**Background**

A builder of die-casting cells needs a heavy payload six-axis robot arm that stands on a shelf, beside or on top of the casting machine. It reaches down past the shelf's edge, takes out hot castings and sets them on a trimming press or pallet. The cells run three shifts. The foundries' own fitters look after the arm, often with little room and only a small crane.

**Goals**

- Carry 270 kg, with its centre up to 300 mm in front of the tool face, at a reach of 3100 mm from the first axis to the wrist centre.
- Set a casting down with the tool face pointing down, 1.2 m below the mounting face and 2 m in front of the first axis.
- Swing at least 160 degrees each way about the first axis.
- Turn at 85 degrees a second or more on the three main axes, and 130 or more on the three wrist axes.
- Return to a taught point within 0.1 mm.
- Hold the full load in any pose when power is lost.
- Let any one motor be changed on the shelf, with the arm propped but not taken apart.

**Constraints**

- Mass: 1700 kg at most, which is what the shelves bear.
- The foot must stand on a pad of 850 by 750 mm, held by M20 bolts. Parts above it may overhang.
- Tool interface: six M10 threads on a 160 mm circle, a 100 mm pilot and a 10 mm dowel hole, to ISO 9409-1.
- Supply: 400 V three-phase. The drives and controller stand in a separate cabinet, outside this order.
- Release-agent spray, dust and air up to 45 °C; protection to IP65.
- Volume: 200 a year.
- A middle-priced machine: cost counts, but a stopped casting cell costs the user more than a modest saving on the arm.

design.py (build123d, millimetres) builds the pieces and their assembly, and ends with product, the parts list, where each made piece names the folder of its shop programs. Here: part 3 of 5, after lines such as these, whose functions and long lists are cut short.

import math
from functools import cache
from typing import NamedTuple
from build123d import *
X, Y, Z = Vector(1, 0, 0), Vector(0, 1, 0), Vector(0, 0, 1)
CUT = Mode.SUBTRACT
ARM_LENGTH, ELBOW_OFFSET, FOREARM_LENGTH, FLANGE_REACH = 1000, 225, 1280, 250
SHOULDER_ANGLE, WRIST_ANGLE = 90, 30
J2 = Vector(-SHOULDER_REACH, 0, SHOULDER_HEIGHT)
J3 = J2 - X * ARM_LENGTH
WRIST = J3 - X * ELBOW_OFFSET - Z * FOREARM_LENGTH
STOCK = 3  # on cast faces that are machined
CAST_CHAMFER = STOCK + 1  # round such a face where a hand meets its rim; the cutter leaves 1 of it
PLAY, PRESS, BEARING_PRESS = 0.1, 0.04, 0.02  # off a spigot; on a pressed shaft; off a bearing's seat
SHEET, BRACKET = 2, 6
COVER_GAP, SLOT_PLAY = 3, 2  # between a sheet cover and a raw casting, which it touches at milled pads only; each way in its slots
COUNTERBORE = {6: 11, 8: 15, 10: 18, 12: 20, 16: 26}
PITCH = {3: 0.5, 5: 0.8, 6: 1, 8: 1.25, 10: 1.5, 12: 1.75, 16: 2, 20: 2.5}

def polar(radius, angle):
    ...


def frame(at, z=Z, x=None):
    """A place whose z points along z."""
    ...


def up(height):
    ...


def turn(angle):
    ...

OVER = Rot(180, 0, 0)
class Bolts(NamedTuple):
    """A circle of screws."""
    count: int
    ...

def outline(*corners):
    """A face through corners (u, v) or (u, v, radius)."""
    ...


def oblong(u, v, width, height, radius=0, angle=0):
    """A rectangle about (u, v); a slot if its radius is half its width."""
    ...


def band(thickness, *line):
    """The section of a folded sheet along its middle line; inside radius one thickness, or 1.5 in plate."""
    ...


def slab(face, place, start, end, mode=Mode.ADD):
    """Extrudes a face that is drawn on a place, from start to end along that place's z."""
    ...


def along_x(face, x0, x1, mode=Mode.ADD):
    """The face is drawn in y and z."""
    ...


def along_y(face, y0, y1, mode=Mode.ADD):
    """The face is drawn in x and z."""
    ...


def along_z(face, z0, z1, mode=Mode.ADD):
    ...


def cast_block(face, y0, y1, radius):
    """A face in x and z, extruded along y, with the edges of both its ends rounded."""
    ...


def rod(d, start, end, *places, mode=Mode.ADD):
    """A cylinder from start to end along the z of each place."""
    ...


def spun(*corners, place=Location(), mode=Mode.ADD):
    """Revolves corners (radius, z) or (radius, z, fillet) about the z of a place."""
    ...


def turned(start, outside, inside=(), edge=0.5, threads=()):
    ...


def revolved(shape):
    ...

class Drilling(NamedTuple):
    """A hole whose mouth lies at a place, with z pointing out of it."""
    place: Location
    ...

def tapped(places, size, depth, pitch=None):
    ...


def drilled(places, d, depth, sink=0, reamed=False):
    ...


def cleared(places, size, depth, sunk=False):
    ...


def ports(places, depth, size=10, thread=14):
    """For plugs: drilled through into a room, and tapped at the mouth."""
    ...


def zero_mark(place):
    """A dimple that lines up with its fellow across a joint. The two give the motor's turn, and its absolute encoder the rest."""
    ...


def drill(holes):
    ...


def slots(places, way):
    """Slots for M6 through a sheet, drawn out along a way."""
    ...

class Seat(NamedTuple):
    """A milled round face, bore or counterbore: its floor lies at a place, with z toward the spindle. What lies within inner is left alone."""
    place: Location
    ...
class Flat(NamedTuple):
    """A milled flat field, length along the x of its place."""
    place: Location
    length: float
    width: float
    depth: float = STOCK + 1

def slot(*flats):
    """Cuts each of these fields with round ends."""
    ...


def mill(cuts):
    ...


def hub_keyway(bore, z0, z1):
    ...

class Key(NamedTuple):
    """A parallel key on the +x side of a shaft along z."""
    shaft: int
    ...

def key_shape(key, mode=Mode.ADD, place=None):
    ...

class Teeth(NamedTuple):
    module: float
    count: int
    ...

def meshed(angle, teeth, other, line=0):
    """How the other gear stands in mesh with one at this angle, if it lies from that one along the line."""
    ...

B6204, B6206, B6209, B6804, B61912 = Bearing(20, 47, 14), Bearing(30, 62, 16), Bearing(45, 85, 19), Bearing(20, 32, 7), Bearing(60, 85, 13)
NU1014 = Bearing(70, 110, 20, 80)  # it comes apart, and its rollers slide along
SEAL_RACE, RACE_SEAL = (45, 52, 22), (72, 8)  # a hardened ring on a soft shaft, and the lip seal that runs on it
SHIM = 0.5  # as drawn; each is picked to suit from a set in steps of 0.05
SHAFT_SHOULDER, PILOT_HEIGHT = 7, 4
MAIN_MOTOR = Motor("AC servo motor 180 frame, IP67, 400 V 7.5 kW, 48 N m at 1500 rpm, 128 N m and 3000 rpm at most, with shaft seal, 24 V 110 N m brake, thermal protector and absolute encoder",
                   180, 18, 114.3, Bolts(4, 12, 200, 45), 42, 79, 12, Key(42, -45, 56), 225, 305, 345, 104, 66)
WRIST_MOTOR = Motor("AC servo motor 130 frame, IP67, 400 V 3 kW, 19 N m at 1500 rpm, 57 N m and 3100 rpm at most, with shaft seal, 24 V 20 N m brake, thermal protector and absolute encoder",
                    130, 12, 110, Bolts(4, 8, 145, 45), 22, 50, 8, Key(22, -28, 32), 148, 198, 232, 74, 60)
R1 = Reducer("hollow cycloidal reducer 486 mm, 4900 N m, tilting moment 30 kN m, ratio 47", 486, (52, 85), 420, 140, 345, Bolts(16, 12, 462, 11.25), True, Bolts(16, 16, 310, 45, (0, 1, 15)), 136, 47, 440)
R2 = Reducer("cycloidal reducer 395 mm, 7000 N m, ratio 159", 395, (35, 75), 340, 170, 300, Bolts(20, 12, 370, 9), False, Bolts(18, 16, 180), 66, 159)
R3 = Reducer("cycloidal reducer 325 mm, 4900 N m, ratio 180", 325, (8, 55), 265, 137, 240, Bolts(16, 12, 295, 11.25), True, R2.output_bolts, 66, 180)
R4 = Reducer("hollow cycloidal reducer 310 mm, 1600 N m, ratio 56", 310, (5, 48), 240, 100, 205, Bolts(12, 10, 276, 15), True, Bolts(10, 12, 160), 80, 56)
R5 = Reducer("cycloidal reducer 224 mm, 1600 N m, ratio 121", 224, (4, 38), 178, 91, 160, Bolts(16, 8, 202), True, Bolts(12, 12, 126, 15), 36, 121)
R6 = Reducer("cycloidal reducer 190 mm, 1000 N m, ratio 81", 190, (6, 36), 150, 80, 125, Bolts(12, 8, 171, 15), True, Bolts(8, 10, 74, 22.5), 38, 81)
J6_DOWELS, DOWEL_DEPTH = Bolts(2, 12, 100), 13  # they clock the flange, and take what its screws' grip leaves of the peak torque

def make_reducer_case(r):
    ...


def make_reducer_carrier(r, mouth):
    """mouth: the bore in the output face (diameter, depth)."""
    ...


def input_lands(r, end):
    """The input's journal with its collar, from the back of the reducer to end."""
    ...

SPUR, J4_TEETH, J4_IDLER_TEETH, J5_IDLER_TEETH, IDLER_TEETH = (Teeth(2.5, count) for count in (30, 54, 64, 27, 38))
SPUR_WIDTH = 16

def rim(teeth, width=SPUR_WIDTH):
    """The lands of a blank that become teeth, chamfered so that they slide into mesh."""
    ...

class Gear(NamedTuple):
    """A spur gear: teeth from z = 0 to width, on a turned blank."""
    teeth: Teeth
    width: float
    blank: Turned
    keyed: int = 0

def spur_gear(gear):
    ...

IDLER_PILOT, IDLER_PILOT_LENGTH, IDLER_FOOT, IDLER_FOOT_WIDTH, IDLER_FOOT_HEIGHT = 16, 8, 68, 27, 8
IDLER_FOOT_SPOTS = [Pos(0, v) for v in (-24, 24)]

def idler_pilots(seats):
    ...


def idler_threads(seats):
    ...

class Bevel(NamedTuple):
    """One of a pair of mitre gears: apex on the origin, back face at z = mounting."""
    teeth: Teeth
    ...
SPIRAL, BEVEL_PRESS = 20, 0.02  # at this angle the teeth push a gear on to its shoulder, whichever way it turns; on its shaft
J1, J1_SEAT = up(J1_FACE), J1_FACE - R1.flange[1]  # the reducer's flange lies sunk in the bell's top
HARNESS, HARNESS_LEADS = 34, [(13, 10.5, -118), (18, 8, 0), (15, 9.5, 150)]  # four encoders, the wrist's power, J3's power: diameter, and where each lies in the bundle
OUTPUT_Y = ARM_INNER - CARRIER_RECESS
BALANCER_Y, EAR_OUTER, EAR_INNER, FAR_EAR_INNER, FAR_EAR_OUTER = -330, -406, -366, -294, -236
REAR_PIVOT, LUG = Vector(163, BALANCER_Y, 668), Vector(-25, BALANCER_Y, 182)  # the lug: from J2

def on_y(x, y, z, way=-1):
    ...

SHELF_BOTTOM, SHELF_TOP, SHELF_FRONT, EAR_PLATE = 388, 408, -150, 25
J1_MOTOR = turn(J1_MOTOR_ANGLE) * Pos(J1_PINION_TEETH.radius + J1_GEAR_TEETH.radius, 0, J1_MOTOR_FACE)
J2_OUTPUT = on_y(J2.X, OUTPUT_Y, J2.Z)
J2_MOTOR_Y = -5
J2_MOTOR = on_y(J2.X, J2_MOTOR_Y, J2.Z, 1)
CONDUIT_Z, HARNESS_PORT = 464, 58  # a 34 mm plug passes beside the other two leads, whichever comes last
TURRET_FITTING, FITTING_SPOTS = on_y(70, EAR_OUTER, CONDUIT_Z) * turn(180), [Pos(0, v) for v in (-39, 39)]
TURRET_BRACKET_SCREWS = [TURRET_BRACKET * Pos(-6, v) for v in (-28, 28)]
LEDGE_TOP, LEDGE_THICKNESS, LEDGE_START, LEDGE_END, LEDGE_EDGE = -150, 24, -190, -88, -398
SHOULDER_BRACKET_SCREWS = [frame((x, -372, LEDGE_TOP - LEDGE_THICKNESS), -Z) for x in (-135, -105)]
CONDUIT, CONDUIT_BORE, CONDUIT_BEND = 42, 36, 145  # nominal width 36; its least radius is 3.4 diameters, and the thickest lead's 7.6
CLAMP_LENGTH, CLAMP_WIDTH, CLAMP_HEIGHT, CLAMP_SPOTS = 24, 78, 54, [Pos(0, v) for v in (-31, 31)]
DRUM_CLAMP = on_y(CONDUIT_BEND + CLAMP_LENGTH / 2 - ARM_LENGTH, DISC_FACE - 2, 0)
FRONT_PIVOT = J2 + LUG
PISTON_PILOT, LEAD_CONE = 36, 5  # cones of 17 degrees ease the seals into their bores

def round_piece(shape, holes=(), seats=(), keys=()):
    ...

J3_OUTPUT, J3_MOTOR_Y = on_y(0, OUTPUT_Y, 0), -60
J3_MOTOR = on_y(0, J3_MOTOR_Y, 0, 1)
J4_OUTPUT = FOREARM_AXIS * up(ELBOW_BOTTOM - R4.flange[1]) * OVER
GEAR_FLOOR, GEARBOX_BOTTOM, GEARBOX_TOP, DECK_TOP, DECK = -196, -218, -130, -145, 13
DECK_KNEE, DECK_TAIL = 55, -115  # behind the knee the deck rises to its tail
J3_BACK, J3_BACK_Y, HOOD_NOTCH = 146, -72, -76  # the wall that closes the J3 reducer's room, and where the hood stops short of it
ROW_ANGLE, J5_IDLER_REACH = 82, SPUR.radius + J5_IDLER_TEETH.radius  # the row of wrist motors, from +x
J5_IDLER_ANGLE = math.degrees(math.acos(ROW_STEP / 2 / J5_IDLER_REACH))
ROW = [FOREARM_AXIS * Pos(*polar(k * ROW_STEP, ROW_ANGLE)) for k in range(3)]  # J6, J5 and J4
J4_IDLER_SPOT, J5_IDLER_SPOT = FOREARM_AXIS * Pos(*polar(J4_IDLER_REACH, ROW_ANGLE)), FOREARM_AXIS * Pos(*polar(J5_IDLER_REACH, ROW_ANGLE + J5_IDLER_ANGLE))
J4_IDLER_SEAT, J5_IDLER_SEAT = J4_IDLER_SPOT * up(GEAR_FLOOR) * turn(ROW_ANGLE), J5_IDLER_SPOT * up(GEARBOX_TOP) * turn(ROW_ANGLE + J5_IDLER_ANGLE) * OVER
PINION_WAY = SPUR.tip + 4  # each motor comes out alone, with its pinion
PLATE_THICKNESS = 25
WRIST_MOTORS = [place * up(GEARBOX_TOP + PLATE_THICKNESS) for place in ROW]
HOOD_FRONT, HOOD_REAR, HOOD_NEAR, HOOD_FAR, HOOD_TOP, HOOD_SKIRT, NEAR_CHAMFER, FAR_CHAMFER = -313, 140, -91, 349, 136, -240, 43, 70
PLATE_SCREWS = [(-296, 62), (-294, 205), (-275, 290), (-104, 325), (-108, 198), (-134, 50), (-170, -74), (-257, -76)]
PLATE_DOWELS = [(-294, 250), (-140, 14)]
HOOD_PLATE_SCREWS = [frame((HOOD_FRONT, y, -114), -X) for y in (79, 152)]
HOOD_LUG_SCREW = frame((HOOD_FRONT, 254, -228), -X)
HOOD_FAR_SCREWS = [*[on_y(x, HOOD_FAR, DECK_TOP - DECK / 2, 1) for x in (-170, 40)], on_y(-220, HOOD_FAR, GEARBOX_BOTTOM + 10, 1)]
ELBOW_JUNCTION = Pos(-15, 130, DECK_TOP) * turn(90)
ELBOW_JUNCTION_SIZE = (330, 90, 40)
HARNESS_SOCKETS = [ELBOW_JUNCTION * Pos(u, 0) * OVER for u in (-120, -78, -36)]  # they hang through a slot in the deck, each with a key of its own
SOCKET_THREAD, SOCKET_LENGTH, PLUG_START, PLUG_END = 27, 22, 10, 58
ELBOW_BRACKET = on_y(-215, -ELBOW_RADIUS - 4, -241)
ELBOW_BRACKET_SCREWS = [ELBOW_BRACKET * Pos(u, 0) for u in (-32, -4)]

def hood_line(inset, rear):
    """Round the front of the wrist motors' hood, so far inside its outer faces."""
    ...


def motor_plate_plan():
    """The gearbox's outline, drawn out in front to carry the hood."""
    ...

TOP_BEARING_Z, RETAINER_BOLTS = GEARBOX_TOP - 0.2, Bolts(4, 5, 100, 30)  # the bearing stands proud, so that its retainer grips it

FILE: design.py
PLATE_UNDERSIDE = ROW[0] * up(GEARBOX_TOP) * OVER
MOTOR_PLATE_MILLING = [
    *[Seat(place * up(-PILOT_HEIGHT - 1), WRIST_MOTOR.pilot, PILOT_HEIGHT + 1, 0, True) for place in WRIST_MOTORS],
    *[Seat(place * up(-PLATE_THICKNESS - 0.5), d, PLATE_THICKNESS - PILOT_HEIGHT - 0.5) for place, d in zip(WRIST_MOTORS, (78, PINION_WAY, PINION_WAY))],
    Seat(ROW[0] * up(TOP_BEARING_Z + B61912.width) * OVER, B61912.seat, TOP_BEARING_Z + B61912.width - GEARBOX_TOP, 0, True)]
MOTOR_PLATE_PILOTS = idler_pilots([J5_IDLER_SEAT])
# The dowel beside the J4 axis locates the plate; the far one only clocks it, in a slot that points at the first
FAR_DOWEL, NEAR_DOWEL = (Vector(x, y, GEARBOX_TOP) for x, y in PLATE_DOWELS)
PLATE_DOWEL_HOLE = drilled([frame(NEAR_DOWEL, -Z)], 8, DOWEL_DEPTH, reamed=True)
PLATE_DOWEL_SLOT = Flat(frame(FAR_DOWEL + Z * DOWEL_DEPTH, -Z, NEAR_DOWEL - FAR_DOWEL), 11, 8, DOWEL_DEPTH)
MOTOR_PLATE_HOLES = [
    *tapped([spot for place in WRIST_MOTORS for spot in WRIST_MOTOR.bolts.on(place)], 8, 16),
    *cleared([Pos(x, y, GEARBOX_TOP + PLATE_THICKNESS) for x, y in PLATE_SCREWS], 8, PLATE_THICKNESS),
    *tapped([place * up(-SHEET) for place in HOOD_PLATE_SCREWS], 6, 14),
    *tapped(RETAINER_BOLTS.on(PLATE_UNDERSIDE), 5, 10), *idler_threads([J5_IDLER_SEAT])]


def make_motor_plate():
    with BuildPart() as plate:
        along_z(motor_plate_plan(), GEARBOX_TOP, GEARBOX_TOP + PLATE_THICKNESS)
        mill(MOTOR_PLATE_MILLING + MOTOR_PLATE_PILOTS)
        drill(MOTOR_PLATE_HOLES + PLATE_DOWEL_HOLE)
        slot(PLATE_DOWEL_SLOT)
    return plate.part


def make_retainer():
    with BuildPart() as retainer:
        rod(112, 0, SHEET)
        rod(78, 0, SHEET, mode=CUT)
        drill(cleared(RETAINER_BOLTS.on(up(SHEET)), 5, SHEET))
    return retainer.part


def make_junction():
    """A potted harness junction with two feet, length along x, and its sockets below it."""
    with BuildPart() as junction:
        length, width, height = ELBOW_JUNCTION_SIZE
        along_z(oblong(0, 0, length, width, 6), 0, height)
        along_z(oblong(0, 0, length + 44, 22, 11), 0, 4)
        rod(SOCKET_THREAD, 0, SOCKET_LENGTH, *[ELBOW_JUNCTION.inverse() * socket for socket in HARNESS_SOCKETS])
        drill(cleared([Pos(way * (length / 2 + 11), 0, 4) for way in (1, -1)], 6, 4))
    return junction.part


def make_harness_plug():
    """Its coupling nut and its gland."""
    with BuildPart() as plug:
        revolved(turned(PLUG_START, [(HARNESS, PLUG_START + 22), (28, PLUG_END)], [(SOCKET_THREAD, SOCKET_LENGTH), (0, PLUG_END)]))
    return plug.part


def make_elbow_hood():
    with BuildPart() as hood:
        along_z(band(SHEET, *hood_line(SHEET / 2, (HOOD_REAR - SHEET,) * 2)), HOOD_SKIRT, HOOD_TOP - SHEET)
        along_x(outline((HOOD_NEAR - 1, GEARBOX_TOP + 1), (145, GEARBOX_TOP + 1, 8), (145, HOOD_SKIRT), (HOOD_NEAR - 1, HOOD_SKIRT)), HOOD_FRONT - 1, HOOD_REAR, CUT)
        near, gap = (HOOD_NEAR - 1, HOOD_NEAR + SHEET + 1), J3_BACK + COVER_GAP
        rod(2 * gap, *near, on_y(0, 0, 0, 1), mode=CUT)
        along_y(outline((-gap, GEARBOX_TOP), (HOOD_REAR, GEARBOX_TOP), (HOOD_REAR, HOOD_TOP), (HOOD_NOTCH, HOOD_TOP), (HOOD_NOTCH, 0), (-gap, 0)), *near, CUT)
        along_y(outline((-215, HOOD_SKIRT), (-140, DECK_TOP - DECK - 6, 30), (DECK_KNEE, DECK_TOP - DECK - 6), (HOOD_REAR, DECK_TAIL - DECK), (HOOD_REAR, HOOD_SKIRT)), HOOD_FAR - SHEET - 1, HOOD_FAR + 1, CUT)
        slots([*HOOD_PLATE_SCREWS, HOOD_LUG_SCREW], Y)
        slots(HOOD_FAR_SCREWS, X)
    return hood.part


def make_elbow_hood_lid():
    with BuildPart() as lid:
        top, back = HOOD_TOP - SHEET / 2, HOOD_REAR + 3
        along_y(band(SHEET, (HOOD_FRONT, top), (back - SHEET / 2, top), (back - SHEET / 2, DECK_TAIL - DECK)), HOOD_NEAR, HOOD_FAR)
        along_z(outline(*hood_line(0.5, (back + 1,) * 2)), HOOD_SKIRT, HOOD_TOP + 1, Mode.INTERSECT)
        along_z(outline((HOOD_NOTCH, HOOD_NEAR), (back + 1, HOOD_NEAR), (back + 1, J3_BACK_Y + COVER_GAP), (HOOD_NOTCH, J3_BACK_Y + COVER_GAP, 4)), HOOD_SKIRT, HOOD_TOP + 1, CUT)
    return lid.part


def make_buffer():
    with BuildPart() as buffer:
        revolved(turned(-12, [(8, 0), (44, 10)], edge=0.6))
    return buffer.part


# the spur stages behind the elbow
LOWER_GEARS, UPPER_GEARS = GEAR_FLOOR + 10, GEARBOX_TOP - 10 - SPUR_WIDTH
SHAFT_END = GEARBOX_TOP + PLATE_THICKNESS - WRIST_MOTOR.reach
HUB_TOP = GEARBOX_TOP + PLATE_THICKNESS - SHAFT_SHOULDER
TUBE_TOP_END, TUBE_JOURNAL, TUBE_GRIP = -180, 45, 44
INNER_SEAT = TUBE_TOP_END - 11  # of the bearing that holds the inner shaft in the tube
J4_PINION = Gear(SPUR, SPUR_WIDTH, turned(0, [*rim(SPUR), (40, HUB_TOP - LOWER_GEARS)], [(22, HUB_TOP - LOWER_GEARS)], edge=0), 22)
J5_PINION = Gear(SPUR, SPUR_WIDTH, turned(0, [*rim(SPUR), (40, HUB_TOP - UPPER_GEARS)], [(22, HUB_TOP - UPPER_GEARS)], edge=0), 22)
J4_GEAR = Gear(J4_TEETH, SPUR_WIDTH, turned(0, rim(J4_TEETH), [(R4.sleeve, SPUR_WIDTH)], edge=0), R4.sleeve)
J5_GEAR_FOOT, J5_GEAR_TOP = TUBE_TOP_END - TUBE_GRIP - UPPER_GEARS, TOP_BEARING_Z + B61912.width - UPPER_GEARS
J5_GEAR = Gear(SPUR, SPUR_WIDTH, turned(J5_GEAR_FOOT, [(62, 0), *rim(SPUR), (66, TOP_BEARING_Z - UPPER_GEARS), (B61912.bore + BEARING_PRESS, J5_GEAR_TOP)],
                                        [((TUBE_JOURNAL + 2, TUBE_JOURNAL), J5_GEAR_FOOT + 2), (TUBE_JOURNAL, J5_GEAR_TOP)], edge=0), TUBE_JOURNAL)  # it hangs in its own bearing, and slides on the tube's key
J4_IDLER, J5_IDLER, IDLER = (Gear(teeth, SPUR_WIDTH, turned(0, rim(teeth), [(41, 2), (B6204.seat, SPUR_WIDTH)], edge=0)) for teeth in (J4_IDLER_TEETH, J5_IDLER_TEETH, IDLER_TEETH))
SIDE_GEAR = Gear(SPUR, SPUR_WIDTH, turned(-4, [(28, 0), *rim(SPUR)], [(20, SPUR_WIDTH)], edge=0), 20)
IDLER_PIN = turned(-IDLER_PILOT_LENGTH, [(IDLER_PILOT + BEARING_PRESS, 0), (IDLER_FOOT, IDLER_FOOT_HEIGHT), (26, 12), (B6204.bore, 25.5)])
IDLER_PIN_HOLE = tapped([up(25.5)], 8, 18)
IDLER_FOOT_FLATS = [Flat(Pos(way * (IDLER_FOOT_WIDTH / 2 + 12), 0, IDLER_FOOT_HEIGHT + 1) * OVER * turn(90), IDLER_FOOT + 20, 24, IDLER_FOOT_HEIGHT + 2) for way in (1, -1)]
IDLER_FOOT_HOLES = cleared([spot * up(IDLER_FOOT_HEIGHT) for spot in IDLER_FOOT_SPOTS], 8, IDLER_FOOT_HEIGHT, sunk=True)
COUPLING_BORES = (B6804.bore - PRESS, WRIST_MOTOR.shaft + 0.02)  # pressed on the inner shaft; the motor slides in on its key
COUPLING = turned(INNER_SEAT + B6804.width, [(23, TUBE_TOP_END + 1), (36, HUB_TOP - 2)], [(COUPLING_BORES[0], SHAFT_END - 2), (COUPLING_BORES[1], HUB_TOP - 3), ((COUPLING_BORES[1], 24), HUB_TOP - 2)], edge=0.3)


def make_j4_pinion():
    return spur_gear(J4_PINION)


def make_j5_pinion():
    return spur_gear(J5_PINION)


def make_j4_gear():
    return spur_gear(J4_GEAR)


def make_j5_gear():
    return spur_gear(J5_GEAR)


def make_j4_idler():
    return spur_gear(J4_IDLER)


def make_j5_idler():
    return spur_gear(J5_IDLER)


def make_idler():
    return spur_gear(IDLER)


def make_side_gear():
    return spur_gear(SIDE_GEAR)


def make_idler_pin():
    return round_piece(IDLER_PIN, IDLER_PIN_HOLE + IDLER_FOOT_HOLES, IDLER_FOOT_FLATS)


def make_coupling():
    with BuildPart() as coupling:
        revolved(COUPLING)
        hub_keyway(22, COUPLING.outer[0][1], HUB_TOP)
    return coupling.part


def make_j4_input():
    with BuildPart() as shaft:
        shoulder = J4_OUTPUT.position.Z - LOWER_GEARS
        revolved(turned(shoulder - SPUR_WIDTH, [(R4.sleeve + PRESS, shoulder), (90, -R4.length - 1), *input_lands(R4, -20)], [(64, -20)]))
        key_shape(Key(R4.sleeve, shoulder - SPUR_WIDTH / 2, 15))
    return shaft.part


# ---------------------------------------------------------------- forearm with its fork, about the wrist centre
FLANGE_RADIUS, FLANGE_TOP, FLANGE_BOTTOM, ADAPTER_NECK = 148, 951, 924, 250
ADAPTER_TOP = FOREARM_LENGTH + J4_OUTPUT.position.Z - FLANGE_TOP
FLANGE_BOLTS, FLANGE_DOWELS, FLANGE_SPIGOT = Bolts(12, 10, 268), Bolts(4, 10, 268, 45), 200  # the screws' seats are countersunk, as no cutter reaches them to spot-face them
TUBE_LINE = [(FLANGE_RADIUS, FLANGE_TOP + STOCK), (FLANGE_RADIUS, FLANGE_BOTTOM, 6), (118, FLANGE_BOTTOM, 5), (104, 436, 45), (215, 372), (215, 320)]
QUILL_FACE, QUILL_PILOT = 545, 100  # the web that carries the bevel pinion's quill

TUBE_ROOM = [(FLANGE_SPIGOT / 2 - STOCK, FLANGE_TOP + STOCK), (FLANGE_SPIGOT / 2 - STOCK, 925), (107, 900), (97, QUILL_FACE - 2, 6), (76, QUILL_FACE - 2), (72, QUILL_FACE + STOCK),
             (QUILL_PILOT / 2 - STOCK, QUILL_FACE + STOCK), (QUILL_PILOT / 2 - STOCK, QUILL_FACE - 28), (96, QUILL_FACE - 28, 10), (93, 420), (92, 300)]
FORK_HALF, FORK_SIDE, FORK_TIP, FORK_CROWN, FORK_CORNER, NEAR_CHEEK, FAR_CHEEK = 110, 168, 100, 408, 84, -147, 146
FORK_BLEND = 12
CARRIER_PAD = 164  # milled on the far cheek, for the J5 reducer
GAP_SIDE = [(NEAR_CHEEK, -120), (FAR_CHEEK + 1, -120), (FAR_CHEEK + 1, 150, 130), (60, 243, 20), (NEAR_CHEEK, 243, 8)]
GAP_ROOF = [(-120, -120), (120, -120), (120, 251), (45, 190, 20), (-45, 190, 20), (-120, 251)]
BEVEL_ROOM = [(-60, 222, 10), (-30, 206, 10), (30, 206, 10), (60, 222, 10), (94, 252, 10), (94, 366, 44), (-94, 366, 44), (-94, 252, 10)]
BEVEL_ROOM_HALF = 132
FEED_RIBS, FEED_RIB_HALF = [oblong(way * 84, 388, 34, 52, 8) for way in (1, -1)], 76  # in the neck: they feed the near shoulder from the far one
IDLER_REACH = SPUR.radius + IDLER_TEETH.radius
CROSS_Z = 2 * (IDLER_REACH + IDLER_TEETH.radius)
TUBE_PADS, TUBE_PAD_TOP = (733, 505), 121
CROSS_SEAT, CROSS_MOUNTING = 20, 56  # the cross shafts' bevels sit close to their bearings, on seats as thick as the journals
J5_TUBE_BEVEL, J5_CROSS_BEVEL = Bevel(Teeth(3, 30), 15, TUBE_JOURNAL, 64, 70, -1), Bevel(Teeth(3, 30), 15, CROSS_SEAT, 40, CROSS_MOUNTING, 1)
J6_SHORT_BEVEL, J6_CROSS_BEVEL = Bevel(Teeth(2.5, 20), 10, 16, 36, 39, -1), Bevel(Teeth(2.5, 20), 10, CROSS_SEAT, 36, CROSS_MOUNTING, 1)
TUBE_BEARING_Z = CROSS_Z + J5_TUBE_BEVEL.mounting
CARTRIDGE_PILOT, CARTRIDGE_FLANGE, CARTRIDGE_BOLTS, BUSH_PILOT, BUSH_BOLTS, SIDE_FLANGE = 110, 142, Bolts(6, 6, 126, 30), 62, Bolts(4, 6, 80, 45), 8


def side(way, z, y=0):
    """A place on an axis across the fork, z pointing out of that side and x down the forearm."""
    return frame((0, way * y, z), Y * way, -Z)


NEAR_TOP, NEAR_LOW, FAR_TOP, FAR_LOW = (side(way, z) for way in (-1, 1) for z in (CROSS_Z, 0))
SIDE_IDLERS = [side(way, z, FORK_SIDE) for way in (-1, 1) for z in (CROSS_Z - IDLER_REACH, IDLER_REACH)]
CARTRIDGES = [NEAR_TOP, NEAR_LOW, FAR_TOP]
COVER_SPOTS = [(way * u, v) for way in (1, -1) for u, v in ((50, -75), (99, 20), (99, 170), (99, 315), (44, 394))]
COVERS = [side(way, 0, FORK_SIDE) * turn(90) for way in (-1, 1)]  # y of each: up the forearm
SIDE_FIELD = (2 * FORK_HALF + 16, FORK_TIP + FORK_CROWN + 16)
SIDE_MIDDLE = Pos(0, (FORK_CROWN - FORK_TIP) / 2)
FLANGE_CLAMPS = [Pos(*polar(FLANGE_BOLTS.circle / 2, angle), FLANGE_TOP - 6) for way in (0, 180) for angle in (way - 20, way - 10, way + 10, way + 20)]  # jacking and clamping holes
FORK_PLUGS = [on_y(x, way * (FORK_SIDE - 6), z, way) for way in (-1, 1) for x, z in ((66, 70), (-66, 120))]
OIL_WAYS = [on_y(x, way * FORK_SIDE, 335, way) for way in (-1, 1) for x in (-56, 56)]  # they make one oil bath of the bevels' room and the two side rooms
OIL_PLUGS = [frame((FORK_HALF, y, 295), X) for y in (-100, 100)]  # in and out
FOREARM_MILLING = [
    *[Flat(cover * SIDE_MIDDLE, *SIDE_FIELD) for cover in COVERS],
    *[Seat(axis * up(128), CARTRIDGE_PILOT, FORK_SIDE - 128, 0, True) for axis in CARTRIDGES],
    Seat(FAR_LOW * up(FAR_CHEEK - 4), BUSH_PILOT, FORK_SIDE + 4 - FAR_CHEEK, 0, True),
    Seat(up(FLANGE_TOP), 2 * FLANGE_RADIUS + 10, STOCK + 1, 180),
    Seat(up(FLANGE_TOP - 8), FLANGE_SPIGOT, 8, 156, True),
    Seat(up(QUILL_FACE), 150, STOCK + 1, 90), Seat(up(QUILL_FACE - 29), QUILL_PILOT, 29, 0, True)]
FOREARM_CLAMPS = [*tapped(FORK_PLUGS, 10, 16), *tapped(FLANGE_CLAMPS, 8, FLANGE_TOP - 6 - FLANGE_BOTTOM)]
FOREARM_PILOTS = idler_pilots(SIDE_IDLERS)
FOREARM_HOLES = [
    *cleared(FLANGE_BOLTS.on(up(FLANGE_BOTTOM) * OVER), 10, FLANGE_TOP - FLANGE_BOTTOM, sunk=True), *drilled(FLANGE_DOWELS.on(up(FLANGE_TOP)), 10, DOWEL_DEPTH, reamed=True),
    *tapped([spot for axis in CARTRIDGES for spot in CARTRIDGE_BOLTS.on(axis * up(FORK_SIDE))] + BUSH_BOLTS.on(FAR_LOW * up(FORK_SIDE)) + CARTRIDGE_BOLTS.on(up(QUILL_FACE)), 6, 15),
    *drilled(OIL_WAYS, 12, FORK_SIDE - BEVEL_ROOM_HALF), *tapped(OIL_PLUGS, 10, FORK_HALF - BEVEL_ROOM[4][0]),
    *zero_mark(turn(135) * frame((FLANGE_RADIUS, 0, FLANGE_TOP - 8), X)), *zero_mark(frame((FORK_HALF, FAR_CHEEK + 8, 0), X)),
    *tapped([cover * Pos(u, v) for cover in COVERS for u, v in COVER_SPOTS], 6, 12),
    *cleared(R5.output_bolts.on(FAR_LOW * up(FORK_SIDE)), 12, FORK_SIDE - FAR_CHEEK, sunk=True),
    *idler_threads(SIDE_IDLERS),
    *tapped([frame((-TUBE_PAD_TOP, y, z), -X) for z in TUBE_PADS for y in (-19, 19)], 8, 10)]


def track(inset=0, z=0):
    """The outline of the fork's side, so far inside its edge."""
    half, tip, crown, corner = FORK_HALF - inset, inset - FORK_TIP, FORK_CROWN - inset, FORK_CORNER - 0.9 * inset
    return up(z) * outline((-half, tip, half - 2), (half, tip, half - 2), (half, crown, corner), (-half, crown, corner))


@cache
def fork_neck():
    with BuildPart() as neck:
        spun((0, FLANGE_TOP + STOCK), *TUBE_LINE, (0, TUBE_LINE[-1][1]))
        for way in (1, -1):
            along_y(oblong(way * (FORK_HALF + 60), 380, 120, 160), -220, 220, CUT)
            along_x(oblong(way * (FORK_SIDE + 44), 380, 100, 160), -220, 220, CUT)
        fillet([edge for edge in neck.edges() if edge.geom_type not in (GeomType.LINE, GeomType.CIRCLE)], FORK_BLEND)
    return neck.part


@cache
def fork_gap():
    with BuildPart() as gap:
        along_x(outline(*GAP_SIDE), -130, 130)
        along_y(outline(*GAP_ROOF), -200, 200, Mode.INTERSECT)
    return gap.part


@cache
def forearm_casting():
    with BuildPart() as forearm:
        along_y(track(), -FORK_SIDE - STOCK, FORK_SIDE + STOCK)
        cheeks = forearm.edges().group_by(Axis.Y)
        chamfer(cheeks[0] + cheeks[-1], CAST_CHAMFER)
        along_y(oblong(0, 8 - FORK_TIP, 64, 16), 5 - FORK_SIDE, FORK_SIDE - 5)  # feet for standing upright on the mill
        add(fork_neck())
        add(fork_gap(), mode=CUT)
        rod(CARRIER_PAD, FAR_CHEEK - STOCK, FAR_CHEEK + 2, FAR_LOW)
        along_z(oblong(10 - FORK_HALF, NEAR_CHEEK + 6, 19, 20), 228, 250)  # ledge in the corner of the gap
        for z in TUBE_PADS:
            along_x(oblong(0, z, 62, 24, 12), -TUBE_PAD_TOP, -90)
        for x in (-78, 78):  # pads for the tool's hoses
            along_z(oblong(x, -118, 34, 80, 8), 370, 422)
        spun((0, FLANGE_TOP + STOCK), *TUBE_ROOM, (0, TUBE_ROOM[-1][1]), mode=CUT)
        for rib in FEED_RIBS:
            along_y(rib, -FEED_RIB_HALF, FEED_RIB_HALF)
        along_y(outline(*BEVEL_ROOM), -BEVEL_ROOM_HALF, BEVEL_ROOM_HALF, CUT)
        rod(CARTRIDGE_PILOT - 2 * STOCK, 120, FORK_SIDE + STOCK, *CARTRIDGES, mode=CUT)
        rod(BUSH_PILOT - 2 * STOCK, 120, FORK_SIDE + STOCK, FAR_LOW, mode=CUT)
        rod(18, 0, 10, *FORK_PLUGS, *FLANGE_CLAMPS, mode=CUT)
    return forearm.part


def make_forearm():
    with BuildPart() as forearm:
        add(forearm_casting())
        rod(CARRIER_PAD + 2, FAR_CHEEK - STOCK, FAR_CHEEK, FAR_LOW, mode=CUT)
        mill(FOREARM_MILLING + FOREARM_PILOTS)
        drill(FOREARM_CLAMPS + FOREARM_HOLES)
    return forearm.part


ADAPTER_RIM = 20
ADAPTER = turned(-6, [(FLANGE_SPIGOT - PLAY, 0), (2 * FLANGE_RADIUS, ADAPTER_RIM), (ADAPTER_NECK, ADAPTER_TOP + 3)],
                 [(124, ADAPTER_TOP - 14), (62, ADAPTER_TOP - RACE_SEAL[1]), (RACE_SEAL[0], ADAPTER_TOP), (R4.carrier, ADAPTER_TOP + 3)], edge=1)  # its seal keeps the elbow's oil out of the forearm
ADAPTER_HOLES = [*cleared(R4.output_bolts.on(up(-6) * OVER), 12, ADAPTER_TOP + 6), *tapped(FLANGE_BOLTS.on(OVER), 10, ADAPTER_RIM), *drilled(FLANGE_DOWELS.on(up(ADAPTER_RIM)), 10, ADAPTER_RIM, reamed=True)]


def make_drive_flange():
    return round_piece(ADAPTER, ADAPTER_HOLES)


GASKET, COVER_RIM, COVER_CROWN, COVER_WALL, COVER_SCREW_SEAT = 1, 27, 46, 6, 15  # the cover's face on z = 0
COVER_MILLING = [Flat(SIDE_MIDDLE * OVER, *SIDE_FIELD), *[Seat(Pos(u, v, COVER_SCREW_SEAT), COUNTERBORE[6], COVER_RIM + 1 - COVER_SCREW_SEAT) for u, v in COVER_SPOTS]]
COVER_HOLES = cleared([Pos(u, v, COVER_SCREW_SEAT) for u, v in COVER_SPOTS], 6, COVER_SCREW_SEAT)


def cover_room():
    """The sections of the hollow for the side gears."""
    return [track(21, -STOCK), track(23, COVER_RIM - 3), track(55, COVER_CROWN - COVER_WALL)]


@cache
def cover_casting():
    with BuildPart() as cover:
        loft([track(0, -STOCK), track(1, COVER_RIM)])
        fillet(cover.edges().group_by(Axis.Z)[-1], 4)
        loft([track(17, COVER_RIM), track(54, COVER_CROWN)])
        fillet(cover.edges().group_by(Axis.Z)[-1], 40)
        loft(cover_room(), ruled=True, mode=CUT)
    return cover.part


def make_wrist_cover():
    with BuildPart() as cover:
        add(cover_casting())
        mill(COVER_MILLING)
        drill(COVER_HOLES)
    return cover.part


def make_cover_gasket():
    with BuildPart() as gasket:
        along_z(track(1), 0, GASKET)
        along_z(track(21), 0, GASKET, CUT)
        drill(cleared([Pos(u, v, GASKET) for u, v in COVER_SPOTS], 6, GASKET))
    return gasket.part


# the shafts in the forearm and the side trains; z of the cross pieces: from the middle of the fork
SIDE_GEARS, INNER_BEARING, OUTER_BEARING = FORK_SIDE + 10, J6_CROSS_BEVEL.mounting + 3, FORK_SIDE - 8
SHAFT_TIP = SIDE_GEARS + SPUR_WIDTH - 0.5
TILT_BEARING, BODY_NEAR, TILT_SEAL, SUPPORT_RING, SNAP_RING = 100, 134, (85, 10), (90, 3.5), (68, 73.6, 1.5)
TILT_SHOULDER = TILT_BEARING + NU1014.width
# Each bevel is set to its mounting distance, gauged from the machined faces, by a shim: under the flange of its cartridge or of the quill, or on its shaft's shoulder
CARTRIDGE = turned(INNER_BEARING, [(NU1014.bore - 0.3, TILT_BEARING - SNAP_RING[2] - 0.1), (SNAP_RING[0], TILT_BEARING), (NU1014.bore + BEARING_PRESS, TILT_SHOULDER), ((NU1014.race - 1, TILT_SEAL[0]), TILT_SHOULDER + LEAD_CONE),
                                   (TILT_SEAL[0], 148), (CARTRIDGE_PILOT - PLAY, FORK_SIDE + SHIM), (CARTRIDGE_FLANGE, FORK_SIDE + SIDE_FLANGE)],
                   [(B6204.seat, INNER_BEARING + B6204.width), (41, OUTER_BEARING), (B6204.seat, FORK_SIDE + SIDE_FLANGE)])
CARTRIDGE_HOLES = cleared(CARTRIDGE_BOLTS.on(up(FORK_SIDE + SIDE_FLANGE)), 6, SIDE_FLANGE, sunk=True)
PILOT_BUSH = turned(FAR_CHEEK - 8, [(BUSH_PILOT - PLAY, FORK_SIDE), (96, FORK_SIDE + SIDE_FLANGE)], [(41, OUTER_BEARING), (B6204.seat, FORK_SIDE + SIDE_FLANGE)])
PILOT_BUSH_HOLES = cleared(BUSH_BOLTS.on(up(FORK_SIDE + SIDE_FLANGE)), 6, SIDE_FLANGE, sunk=True)
CROSS_SHAFT = turned(36, [(J6_CROSS_BEVEL.bore + BEVEL_PRESS, INNER_BEARING - 3), (26, INNER_BEARING), (B6204.bore, SHAFT_TIP)])
BEARING_SPACER = turned(INNER_BEARING + B6204.width, [(26, OUTER_BEARING)], [(21, OUTER_BEARING)])  # takes the end screw's pull past the balls
INPUT_SHAFT = turned(100, [(15.98, OUTER_BEARING - 3), (26, OUTER_BEARING), (B6204.bore, SHAFT_TIP)])
SHAFT_TIP_HOLE = tapped([up(SHAFT_TIP)], 8, 18)
GEAR_KEY, BEVEL_KEY, INPUT_KEY = Key(20, SIDE_GEARS + 6, 16), Key(CROSS_SEAT, CROSS_MOUNTING - 10, 16), Key(16, 116, 28)
TUBE_END, TUBE_SHOULDER = CROSS_Z + J6_SHORT_BEVEL.mounting + 2, TUBE_BEARING_Z + B6209.width
RING_THREAD, RING_START, RING_END = 88, TUBE_BEARING_Z - 12, TUBE_BEARING_Z - 4
BEARING_RING = turned(RING_START, [(RING_THREAD, RING_END), (B6209.outside - 1, TUBE_BEARING_Z)], [(74, TUBE_BEARING_Z)], edge=1, threads=((RING_THREAD, 1.5, RING_START, RING_END, True),))
BEARING_RING_HOLES = drilled([Pos(u, 0, RING_START) * OVER for u in (-40, 40)], 3, 5)  # for the pin spanner
QUILL_SEAL = TUBE_SHOULDER + 6
SEAL_RACES = (TUBE_SHOULDER, FLANGE_TOP + ADAPTER_TOP - 15)  # in the quill and in the drive flange
QUILL = turned(RING_START, [(QUILL_PILOT - 2, QUILL_FACE - 32), (QUILL_PILOT - PLAY, QUILL_FACE + SHIM), (CARTRIDGE_FLANGE, QUILL_FACE + SIDE_FLANGE)],
               [(RING_THREAD, TUBE_BEARING_Z), (B6209.seat, TUBE_SHOULDER), (RACE_SEAL[0], QUILL_SEAL + RACE_SEAL[1]), (66, QUILL_FACE + SIDE_FLANGE)], edge=0.9, threads=((RING_THREAD, 1.5, RING_START, RING_END, False),))
QUILL_HOLES = cleared(CARTRIDGE_BOLTS.on(up(QUILL_FACE + SIDE_FLANGE)), 6, SIDE_FLANGE, sunk=True)
NEEDLE_BEARING, NEEDLE_Z, NEEDLE_SPAN, NEEDLE_SEAL = (22, 28, 16), TUBE_END + 4, 60, 4  # two bearings hold the inner shaft straight behind its bevel
NEEDLE_SEAL_Z = NEEDLE_Z + NEEDLE_SPAN + NEEDLE_BEARING[2]  # above both, so that they run in the fork's oil
NEEDLE_SEAT = NEEDLE_BEARING[1] - 0.025  # the tight end of N7, as the fit alone holds a drawn cup
INNER_SEAT_Z = FOREARM_LENGTH + INNER_SEAT
CIRCLIP_Z, CIRCLIP_GROOVE = INNER_SEAT_Z + B6804.width, (33.7, 1.3)  # DIN 472, 32
TUBE_FITS = (TUBE_JOURNAL + 0.02, TUBE_JOURNAL - 0.02)  # pressed and sliding
TUBE_SHAFT = turned(TUBE_END, [(TUBE_FITS[0], SEAL_RACES[0] + SEAL_RACE[2]), (48, SEAL_RACES[1]), (TUBE_FITS[0], SEAL_RACES[1] + SEAL_RACE[2] + 1), (TUBE_FITS[1], FOREARM_LENGTH + TUBE_TOP_END)],
                    [(NEEDLE_SEAT, NEEDLE_SEAL_Z + NEEDLE_SEAL), (26, INNER_SEAT_Z - 2), (29, INNER_SEAT_Z), (B6804.seat, CIRCLIP_Z), (CIRCLIP_GROOVE[0], CIRCLIP_Z + CIRCLIP_GROOVE[1]),
                     (B6804.seat, FOREARM_LENGTH + TUBE_TOP_END)], edge=0.6)
TUBE_KEYS = [Key(TUBE_JOURNAL, z + 16, 25) for z in (TUBE_END, FOREARM_LENGTH + TUBE_TOP_END - TUBE_GRIP)]
INNER_SHAFT = turned(CROSS_Z + 20, [(J6_SHORT_BEVEL.bore + BEVEL_PRESS, CROSS_Z + J6_SHORT_BEVEL.mounting), (NEEDLE_BEARING[0], INNER_SEAT_Z - SHIM), (B6804.bore, FOREARM_LENGTH + SHAFT_END - 3)], edge=0.3)
INNER_KEYS = [Key(16, CROSS_Z + 29.5, 16), Key(B6804.bore, FOREARM_LENGTH + TUBE_TOP_END + 12, 16)]


def make_cartridge():
    return round_piece(CARTRIDGE, CARTRIDGE_HOLES)


def make_quill():
    return round_piece(QUILL, QUILL_HOLES)


def make_bearing_ring():
    return round_piece(BEARING_RING, BEARING_RING_HOLES)


def make_pilot_bush():
    return round_piece(PILOT_BUSH, PILOT_BUSH_HOLES)


def make_bearing_spacer():
    return round_piece(BEARING_SPACER)


def make_circlip():
    with BuildPart() as clip:
        rod(CIRCLIP_GROOVE[0], 0, 1.2)
        rod(29, 0, 1.2, mode=CUT)
        along_z(oblong(15, 0, 10, 7), 0, 1.2, CUT)
    return clip.part


def make_snap_ring():
    with BuildPart() as ring:
        groove, outside, thickness = SNAP_RING
        rod(outside, 0, thickness)
        rod(groove, 0, thickness, mode=CUT)
        along_z(oblong(groove / 2, 0, 10, 5), 0, thickness, CUT)
    return ring.part


def make_flange_shim():
    with BuildPart() as shim:
        rod(CARTRIDGE_FLANGE, 0, SHIM)
        rod(CARTRIDGE_PILOT + 1, 0, SHIM, mode=CUT)
        drill(cleared(CARTRIDGE_BOLTS.on(up(SHIM)), 6, SHIM))
    return shim.part


def make_cross_shaft():
    return round_piece(CROSS_SHAFT, SHAFT_TIP_HOLE, keys=(GEAR_KEY, BEVEL_KEY))


def make_j5_input_shaft():
    return round_piece(INPUT_SHAFT, SHAFT_TIP_HOLE, keys=(GEAR_KEY, INPUT_KEY))


def make_tube_shaft():
    return round_piece(TUBE_SHAFT, keys=TUBE_KEYS)


def make_inner_shaft():
    return round_piece(INNER_SHAFT, keys=INNER_KEYS)


J5_LID = 3


def make_j5_case():
    """This reducer turns its case, whose closed back carries the input's end."""
    with BuildPart() as case:
        add(make_reducer_case(R5))
        rod(R5.spigot - 2, -R5.length - J5_LID, -R5.length)
    return case.part


def make_j5_input():
    with BuildPart() as gear:
        revolved(turned(0.5 - R5.length, input_lands(R5, -14), [(0, -50), (16, -14)]))
        hub_keyway(16, -50, -14)
    return gear.part


def make_j6_carrier():
    with BuildPart() as carrier:
        add(make_reducer_carrier(R6, (0, 15)))
        drill(drilled(J6_DOWELS.on(), J6_DOWELS.size, DOWEL_DEPTH))
    return carrier.part


def make_j6_input():
    with BuildPart() as gear:
        apex = -J6_FACE
        revolved(turned(apex + 20, [(J6_SHORT_BEVEL.bore + BEVEL_PRESS, apex + J6_SHORT_BEVEL.mounting + SHIM), (B6206.bore, apex + J6_BEARING + B6206.width), *input_lands(R6, -20)]))
        key_shape(J6_INPUT_KEY, CUT)
    return gear.part


# ---------------------------------------------------------------- tilting body, about the wrist centre, the flange toward -z
TILT = Pos(WRIST) * Rot(0, -WRIST_ANGLE, 0)
BODY_HALF, BODY_BACK, BODY_SIDE, DRUM_BACK, NOSE_RADIUS, NOSE_START, NOSE_END = 62, 135, -105, 36, 108, 116, 218
J6_FACE, J6_BEARING = 222, 52
J6_INPUT_KEY = Key(16, 29.5 - J6_FACE, 16)
J5_OUTPUT, J6_OUTPUT = side(1, 0, FAR_CHEEK), up(-J6_FACE) * OVER
DRUM_FACE = FAR_CHEEK - R5.flange[1]
BODY_PLUGS = [Pos(-34, -72, BODY_BACK), frame((BODY_HALF, -68, -50), X)]  # oil in and out
BODY_MILLING = [
    Seat(J5_OUTPUT * up(-R5.flange[1]), R5.outside + 8, STOCK + 1, 160),
    Seat(J5_OUTPUT * up(-R5.length - J5_LID - 2), R5.spigot, R5.length + J5_LID + 2 - R5.flange[1], 138, True),
    Seat(NEAR_LOW * up(BODY_NEAR), 146, STOCK + 1, 90),
    Seat(NEAR_LOW * up(TILT_BEARING), NU1014.seat, BODY_NEAR - TILT_BEARING, 0, True),
    Seat(up(-NOSE_END) * OVER, 2 * NOSE_RADIUS + 10, STOCK + 1, 170),
    Seat(J6_OUTPUT * up(-R6.flange[1]), R6.outside + 3, R6.flange[1] + NOSE_END - J6_FACE, 130),
    Seat(J6_OUTPUT * up(-R6.length - 2), R6.spigot, R6.length + 2 - R6.flange[1], 106, True),
    Seat(up(-J6_BEARING) * OVER, B6206.outside - 0.01, B6206.width + 2, 0, True)]  # a push fit: the bearing comes in on its shaft
BODY_CLAMPS = [Drilling(place, 8, DRUM_FACE - DRUM_BACK, PITCH[8]) for place in R5.case_bolts.on(J5_OUTPUT * up(-R5.flange[1])) if abs(place.position.X) > 100]
BODY_HOLES = [
    *tapped([place for place in R5.case_bolts.on(J5_OUTPUT * up(-R5.flange[1])) if abs(place.position.X) < 100], 8, 20),
    *tapped(R6.case_bolts.on(J6_OUTPUT * up(-R6.flange[1])), 8, 20), *ports(BODY_PLUGS[:1], 30), *tapped(BODY_PLUGS[1:], 10, 17),
    *zero_mark(frame((R5.outside / 2, DRUM_FACE - 6, 0), X)), *zero_mark(frame((NOSE_RADIUS, 0, 8 - NOSE_END), X)),
    *tapped([frame((-NOSE_RADIUS - 2, y, -160), -X) for y in (-15, 15)], 6, 10)]


@cache
def body_casting():
    with BuildPart() as body:
        add(cast_block(outline((-BODY_HALF, -118), (BODY_HALF, -118), (BODY_HALF, BODY_BACK + 34, 22), (0, BODY_BACK, 40), (-BODY_HALF, BODY_BACK, 8)), BODY_SIDE, 58, 6))
        along_y(outline((-100, 40), (98, 40), (BODY_HALF + 4, BODY_BACK + 26, 26), (0, BODY_BACK - 1, 40), (-BODY_HALF + 1, BODY_BACK - 1, 10)), DRUM_BACK + 8, DRUM_FACE - 12)
        spun((0, DRUM_BACK), (R5.outside / 2, DRUM_BACK, 6), (R5.outside / 2, DRUM_FACE + STOCK), (0, DRUM_FACE + STOCK), place=side(1, 0))
        rod(136, -BODY_SIDE - 2, BODY_NEAR + STOCK, NEAR_LOW)
        spun((0, -96), (60, -96), (NOSE_RADIUS - 8, -NOSE_START + 2), (NOSE_RADIUS, -NOSE_START, 5), (NOSE_RADIUS, -NOSE_END - STOCK), (0, -NOSE_END - STOCK))
        for angle in (-55, -125, -20, -160):  # ribs behind the nose
            slab(outline((40, -60), (NOSE_RADIUS - 3, -NOSE_START - 3), (40, -NOSE_START - 3)), turn(angle) * Plane.XZ.location, -6, 6)
        along_x(oblong(0, -160, 56, 28, 14), -NOSE_RADIUS - 2, -NOSE_RADIUS + 8)
        along_x(oblong(0, -130, 36, 14, 4), -NOSE_RADIUS - 4, -NOSE_RADIUS + 8)
        rod(R5.spigot - 2 * STOCK, FAR_CHEEK - R5.length - J5_LID - 2, DRUM_FACE + STOCK, side(1, 0), mode=CUT)
        along_y(oblong(0, 41, 92, 154, 30), -90, 29, CUT)
        along_z(oblong(0, -28, 92, 124, 32), -124, -J6_BEARING - B6206.width - 2, CUT)
        along_z(oblong(0, -68, 92, 44, 20), -80, -20, CUT)
        spun((0, 0), (42, 0), (42, TILT_BEARING + STOCK), (NU1014.outside / 2 - STOCK, TILT_BEARING + STOCK), (NU1014.outside / 2 - STOCK, 140), (0, 140), place=NEAR_LOW, mode=CUT)
        flange, floor = J6_FACE - R6.flange[1] + STOCK, J6_FACE - R6.length - 2
        spun((0, 20), (28, 20), (28, J6_BEARING + B6206.width + 2), (38, J6_BEARING + B6206.width + 2), (38, 108), (60, 112, 6), (64, floor), (R6.spigot / 2 - STOCK, floor), (R6.spigot / 2 - STOCK, flange),
             (R6.outside / 2 - 1.5, flange), (R6.outside / 2 - 1.5, 230), (0, 230), place=OVER, mode=CUT)
    return body.part


def make_wrist_body():
    with BuildPart() as body:
        add(body_casting())
        mill(BODY_MILLING)
        drill(BODY_CLAMPS + BODY_HOLES)
    return body.part


TOOL_FACE, TOOL_BOLTS = FLANGE_REACH - J6_FACE, Bolts(6, 10, 160, 30)  # ISO 9409-1-160-6-M10, with its 100 mm pilot and 10 mm dowel hole
TOOL_FLANGE = turned(-3, [(206, 14), (200, TOOL_FACE)], [(R6.carrier, 0), (0, TOOL_FACE - 8), (100, TOOL_FACE)], edge=1)
TOOL_FLANGE_HOLES = [*cleared(R6.output_bolts.on(up(TOOL_FACE - 8)), 10, TOOL_FACE - 8, sunk=True), *tapped(TOOL_BOLTS.on(up(TOOL_FACE)), 10, 18), *drilled([Pos(80, 0, TOOL_FACE)], 10, 14, reamed=True),
                     *zero_mark(frame((103, 0, 5), X))]
# The carrier's dowels stand in two slots on one line, so that their distance doesn't matter; the recess centres the flange along that line
TOOL_FLANGE_SLOTS = [Flat(spot * OVER, J6_DOWELS.size + 3, J6_DOWELS.size, DOWEL_DEPTH) for spot in J6_DOWELS.on(up(DOWEL_DEPTH))]


def make_tool_flange():
    with BuildPart() as flange:
        revolved(TOOL_FLANGE)
        drill(TOOL_FLANGE_HOLES)
        slot(*TOOL_FLANGE_SLOTS)
    return flange.part


# ---------------------------------------------------------------- the conduit's brackets and fittings
# One conduit runs from the turret to the elbow. It crosses J2 and J3 along their axes, where a ball guards it, so that it keeps its length and its bends in every pose:
# it only rolls in its clamps, and the leads in it twist. Its two loops stand out as far as those bends ask
# Conduit, clamps, fittings and balls are in two parts, which close round the harness with its plugs on; their halves are drawn in one
BALL, BALL_LENGTH, COLLAR_D, BAND_WIDTH = 80, 52, CONDUIT + 4, 24
CLAMP_COLLAR = frame((CLAMP_LENGTH / 2, 0, CLAMP_HEIGHT / 2), X, Y)
FITTING_RISE, FITTING_LEG, FITTING_BEND, FITTING_SOCKET, FITTING_FLANGE = 64, 84, 58, 20, 6
FITTING_PLATE = (70, 94)
FITTING_MOUTH = frame((FITTING_LEG, 0, FITTING_RISE), X)
TURRET_CLAMP = on_y(-178, EAR_OUTER - FITTING_RISE + CLAMP_HEIGHT / 2, CONDUIT_Z)
DRUM_LINE = DRUM_CLAMP * up(CLAMP_HEIGHT / 2)
SHOULDER_CROSSING, ELBOW_CROSSING = J2 - Y * 488, J3 + Y * (DRUM_LINE.position.Y - CONDUIT_BEND - 1)
ELBOW_BALL = Pos(J2) * Pos(DRUM_LINE.position) * Pos(-CLAMP_LENGTH / 2, -CONDUIT_BEND) * turn(-10) * frame((-CONDUIT_BEND, 0, 0), Y)  # on the bend out of the drum
SHOULDER_KNEE, SHOULDER_WAY, SHOULDER_DIP = Vector(0, -422, 0), 136, 18  # from J2: where the conduit leaves the axis; its way into the arm, from +x and below level
SHOULDER_LINE = Pos(SHOULDER_KNEE) * turn(SHOULDER_WAY)
SHOULDER_RUN = SHOULDER_LINE * Rot(0, SHOULDER_DIP, 0)
SHOULDER_CLAMP = SHOULDER_RUN * on_y(104, -CLAMP_HEIGHT / 2, 0, 1) * turn(180)
ELBOW_LEG = Vector(*polar(1, -40))  # the way of the bracket's leg, which turns the conduit in behind the J4 reducer
ELBOW_FITTING = frame((-150, -202, -282), ELBOW_LEG.cross(Z), Z)  # from J3; it stays clear of the main arm until the buffer is flat
TURRET_BRACKET_HOLES = tapped([TURRET_CLAMP * spot for spot in CLAMP_SPOTS], 6, BRACKET)
SHOULDER_BRACKET_HOLES = tapped([*[SHOULDER_CLAMP * spot for spot in CLAMP_SPOTS], *[place * up(-24) for place in SHOULDER_BRACKET_SCREWS]], 6, BRACKET)
ELBOW_BRACKET_HOLES = tapped([ELBOW_FITTING * spot for spot in FITTING_SPOTS], 6, BRACKET)


def make_turret_bracket():
    with BuildPart() as bracket:
        x, y = SHELF_FRONT - BRACKET / 2, TURRET_CLAMP.position.Y + BRACKET / 2
        along_z(band(BRACKET, (x, -278), (x, y), (x - 70, y)), CONDUIT_Z - 52, CONDUIT_Z + 44)
        drill(cleared([place * up(BRACKET) for place in TURRET_BRACKET_SCREWS], 8, BRACKET) + TURRET_BRACKET_HOLES)
    return bracket.part


def make_shoulder_bracket():
    with BuildPart() as bracket:
        back, foot, front = -(CLAMP_HEIGHT + BRACKET) / 2, LEDGE_TOP - SHOULDER_KNEE.Z, 70
        slab(band(BRACKET, (front, foot + BRACKET / 2), (back, foot + BRACKET / 2), (back, 10)), SHOULDER_LINE * Plane.YZ.location, 40, 126)
        slab(outline((125, back + 30), (144, back + 30), (144, front), (125, front)), SHOULDER_LINE, foot, foot + BRACKET)
        drill(SHOULDER_BRACKET_HOLES)
    return bracket.part


def make_elbow_bracket():
    with BuildPart() as bracket:
        hole, y = (ELBOW_FITTING * up(-BRACKET / 2)).position, ELBOW_BRACKET.position.Y - BRACKET / 2
        knee, end = (tuple(hole + ELBOW_LEG * run)[:2] for run in ((y - hole.Y) / ELBOW_LEG.Y, FITTING_PLATE[1] / 2))
        along_z(band(BRACKET, (-272, y), knee, end), -318, -229)
        along_y(outline((-272, -229), (-272, -245), (-240, -296), (-222, -296), (-212, -318), (-60, -318), (-60, -229)), -250, -150, Mode.INTERSECT)
        slab(oblong(-COLLAR_D / 2, 0, 2 * COLLAR_D, COLLAR_D, COLLAR_D / 2), ELBOW_FITTING, -BRACKET - 1, 1, CUT)  # open below, for the harness
        drill(cleared([place * up(BRACKET) for place in ELBOW_BRACKET_SCREWS], 8, BRACKET) + ELBOW_BRACKET_HOLES)
    return bracket.part


def bent_rod(d, corners, radius):
    with BuildPart() as bent:
        with BuildLine() as path:
            FilletPolyline(*corners, radius=radius)
        with BuildSketch(Plane(corners[0], z_dir=Vector(corners[1]) - Vector(corners[0]))) as section:
            Circle(d / 2)
        sweep(section.sketch, path.line)
    return bent.part


def make_conduit_clamp():
    """Its foot on z = 0, the conduit along x."""
    with BuildPart() as clamp:
        along_z(oblong(0, 0, CLAMP_LENGTH, CLAMP_WIDTH, 3), 0, CLAMP_HEIGHT)
        rod(COLLAR_D, 0, BAND_WIDTH + 2, CLAMP_COLLAR)
        rod(CONDUIT + 0.4, -CLAMP_LENGTH, BAND_WIDTH + 2, CLAMP_COLLAR, mode=CUT)
        drill(cleared([spot * up(CLAMP_HEIGHT) for spot in CLAMP_SPOTS], 6, CLAMP_HEIGHT))
    return clamp.part


def fitting_flange(bore):
    along_z(oblong(0, 0, *FITTING_PLATE, 4), 0, FITTING_FLANGE)
    rod(bore, 0, FITTING_FLANGE, mode=CUT)
    drill(cleared([spot * up(FITTING_FLANGE) for spot in FITTING_SPOTS], 6, FITTING_FLANGE))


def make_conduit_elbow():
    with BuildPart() as fitting:
        corners = [(0, 0, 3), (0, 0, FITTING_RISE), FITTING_MOUTH.position]
        fitting_flange(CONDUIT_BORE + 3)
        add(bent_rod(CONDUIT + 4, corners, FITTING_BEND))
        add(bent_rod(CONDUIT_BORE + 2, corners, FITTING_BEND), mode=CUT)
        rod(CONDUIT + 12, -FITTING_SOCKET, 2, FITTING_MOUTH)
        rod(CONDUIT + 0.4, -FITTING_SOCKET, 2, FITTING_MOUTH, mode=CUT)
    return fitting.part


def make_conduit_flange():
    """Its spigot lines the slot in the bracket."""
    with BuildPart() as fitting:
        rod(CONDUIT + 10, 0, FITTING_SOCKET)
        rod(COLLAR_D - 0.4, -BRACKET - 2, 0)
        fitting_flange(CONDUIT + 0.4)
        rod(CONDUIT + 0.4, -BRACKET - 2, FITTING_SOCKET, mode=CUT)
    return fitting.part


def make_conduit_ball():
    """Two screws in pockets close its throat on the conduit, which carries it. Its bore flares to both sides, for the conduit's bends."""
    with BuildPart() as ball:
        Sphere(BALL / 2)
        half, throat = BALL_LENGTH / 2, CONDUIT / 2
        spun((0, -BALL), (BALL, -BALL), (BALL, -half), (throat + 6, -half), (throat, -4), (throat, 4), (throat + 6, half), (BALL, half), (BALL, BALL), (0, BALL), mode=CUT)
        rod(9, 8, BALL / 2, *[frame((way * 31, 0, 0), Y * way) for way in (1, -1)], mode=CUT)
    return ball.part


def make_conduit_band():
    """It closes a clamp's split collar; its screw lock lies toward +x."""
    with BuildPart() as strap:
        rod(COLLAR_D + 1.6, 0, BAND_WIDTH)
        along_z(oblong(COLLAR_D / 2 + 3, 0, 10, 22, 2), 2, BAND_WIDTH - 2)
        rod(COLLAR_D, 0, BAND_WIDTH, mode=CUT)
    return strap.part


# ---------------------------------------------------------------- where the moving pieces stand, in mesh
ARM, ELBOW, FORK = Pos(J2), Pos(J3), Pos(WRIST)
FLANGE_WAY = Plane(TILT * OVER).z_dir
MOTORS = [(MAIN_MOTOR, place) for place in (J1_MOTOR, J2_MOTOR, ELBOW * J3_MOTOR)] + [(WRIST_MOTOR, ELBOW * place) for place in WRIST_MOTORS[::-1]]
TUBE_TURN, INNER_TURN = 84, 9

J4_IDLER_TURN, J5_IDLER_TURN, UPPER_IDLER_TURN = meshed(ROW_ANGLE, J4_TEETH, J4_IDLER_TEETH, ROW_ANGLE), meshed(TUBE_TURN, SPUR, J5_IDLER_TEETH, ROW_ANGLE + J5_IDLER_ANGLE), meshed(0, SPUR, IDLER_TEETH)
J4_TURN, J5_TURN, LOWER_IDLER_TURN = meshed(J4_IDLER_TURN, J4_IDLER_TEETH, SPUR, ROW_ANGLE), meshed(J5_IDLER_TURN, J5_IDLER_TEETH, SPUR, ROW_ANGLE - J5_IDLER_ANGLE), meshed(UPPER_IDLER_TURN, IDLER_TEETH, IDLER_TEETH)
LOW_TURN = meshed(LOWER_IDLER_TURN, IDLER_TEETH, SPUR)
J6_INPUT_TURN = 3 - LOW_TURN
ROTORS = [place * turn(angle) for (_, place), angle in zip(MOTORS, (0, 0, 0, J4_TURN, J5_TURN, INNER_TURN))]
REDUCERS = [(R1, J1), (R2, J2_OUTPUT), (R3, ELBOW * J3_OUTPUT), (R4, ELBOW * J4_OUTPUT), (R5, FORK * J5_OUTPUT), (R6, TILT * J6_OUTPUT)]
CASES = [TILT * J5_OUTPUT if r is R5 else place for r, place in REDUCERS]
TUBE, INNER, J6_INPUT = FORK * turn(TUBE_TURN), FORK * turn(INNER_TURN), CASES[5] * turn(J6_INPUT_TURN)
SIDE_AXES = [FORK * axis for axis in (*CARTRIDGES, FAR_LOW)]
SIDE_SHAFTS = [axis * turn(angle) for axis, angle in zip(SIDE_AXES, (0, LOW_TURN) * 2)]
CROSS_SHAFTS = SIDE_SHAFTS[:3]
IDLER_FEET = [ELBOW * J4_IDLER_SEAT, ELBOW * J5_IDLER_SEAT, *[FORK * seat for seat in SIDE_IDLERS]]
IDLER_SEATS = [ELBOW * J4_IDLER_SPOT * up(GEAR_FLOOR) * turn(J4_IDLER_TURN), ELBOW * J5_IDLER_SPOT * up(GEARBOX_TOP) * turn(J5_IDLER_TURN) * OVER,
               *[FORK * seat * turn(angle) for seat, angle in zip(SIDE_IDLERS, (UPPER_IDLER_TURN, LOWER_IDLER_TURN) * 2)]]
SMALL_BEARINGS = [*[shaft * up(z) for shaft in CROSS_SHAFTS for z in (INNER_BEARING, OUTER_BEARING)], SIDE_SHAFTS[3] * up(OUTER_BEARING), *[seat * up(12) for seat in IDLER_SEATS]]
END_WASHERS = [*[shaft * up(SIDE_GEARS + SPUR_WIDTH) for shaft in SIDE_SHAFTS], *[seat * up(10 + SPUR_WIDTH) for seat in IDLER_SEATS],
               ELBOW * ROW[1] * up(UPPER_GEARS) * OVER, ELBOW * ROW[2] * up(LOWER_GEARS) * OVER]
RETAINER = ELBOW * ROW[0] * up(TOP_BEARING_Z) * OVER
PINION_WASHER_SEAT = J1_MOTOR * up(-MAIN_MOTOR.reach - 0.5) * OVER
INPUT_DEPTHS = (J2_MOTOR_Y - OUTPUT_Y, J3_MOTOR_Y - OUTPUT_Y)
PINS = [on_y(pivot.X, EAR_OUTER, pivot.Z, 1) for pivot in (REAR_PIVOT, FRONT_PIVOT)]
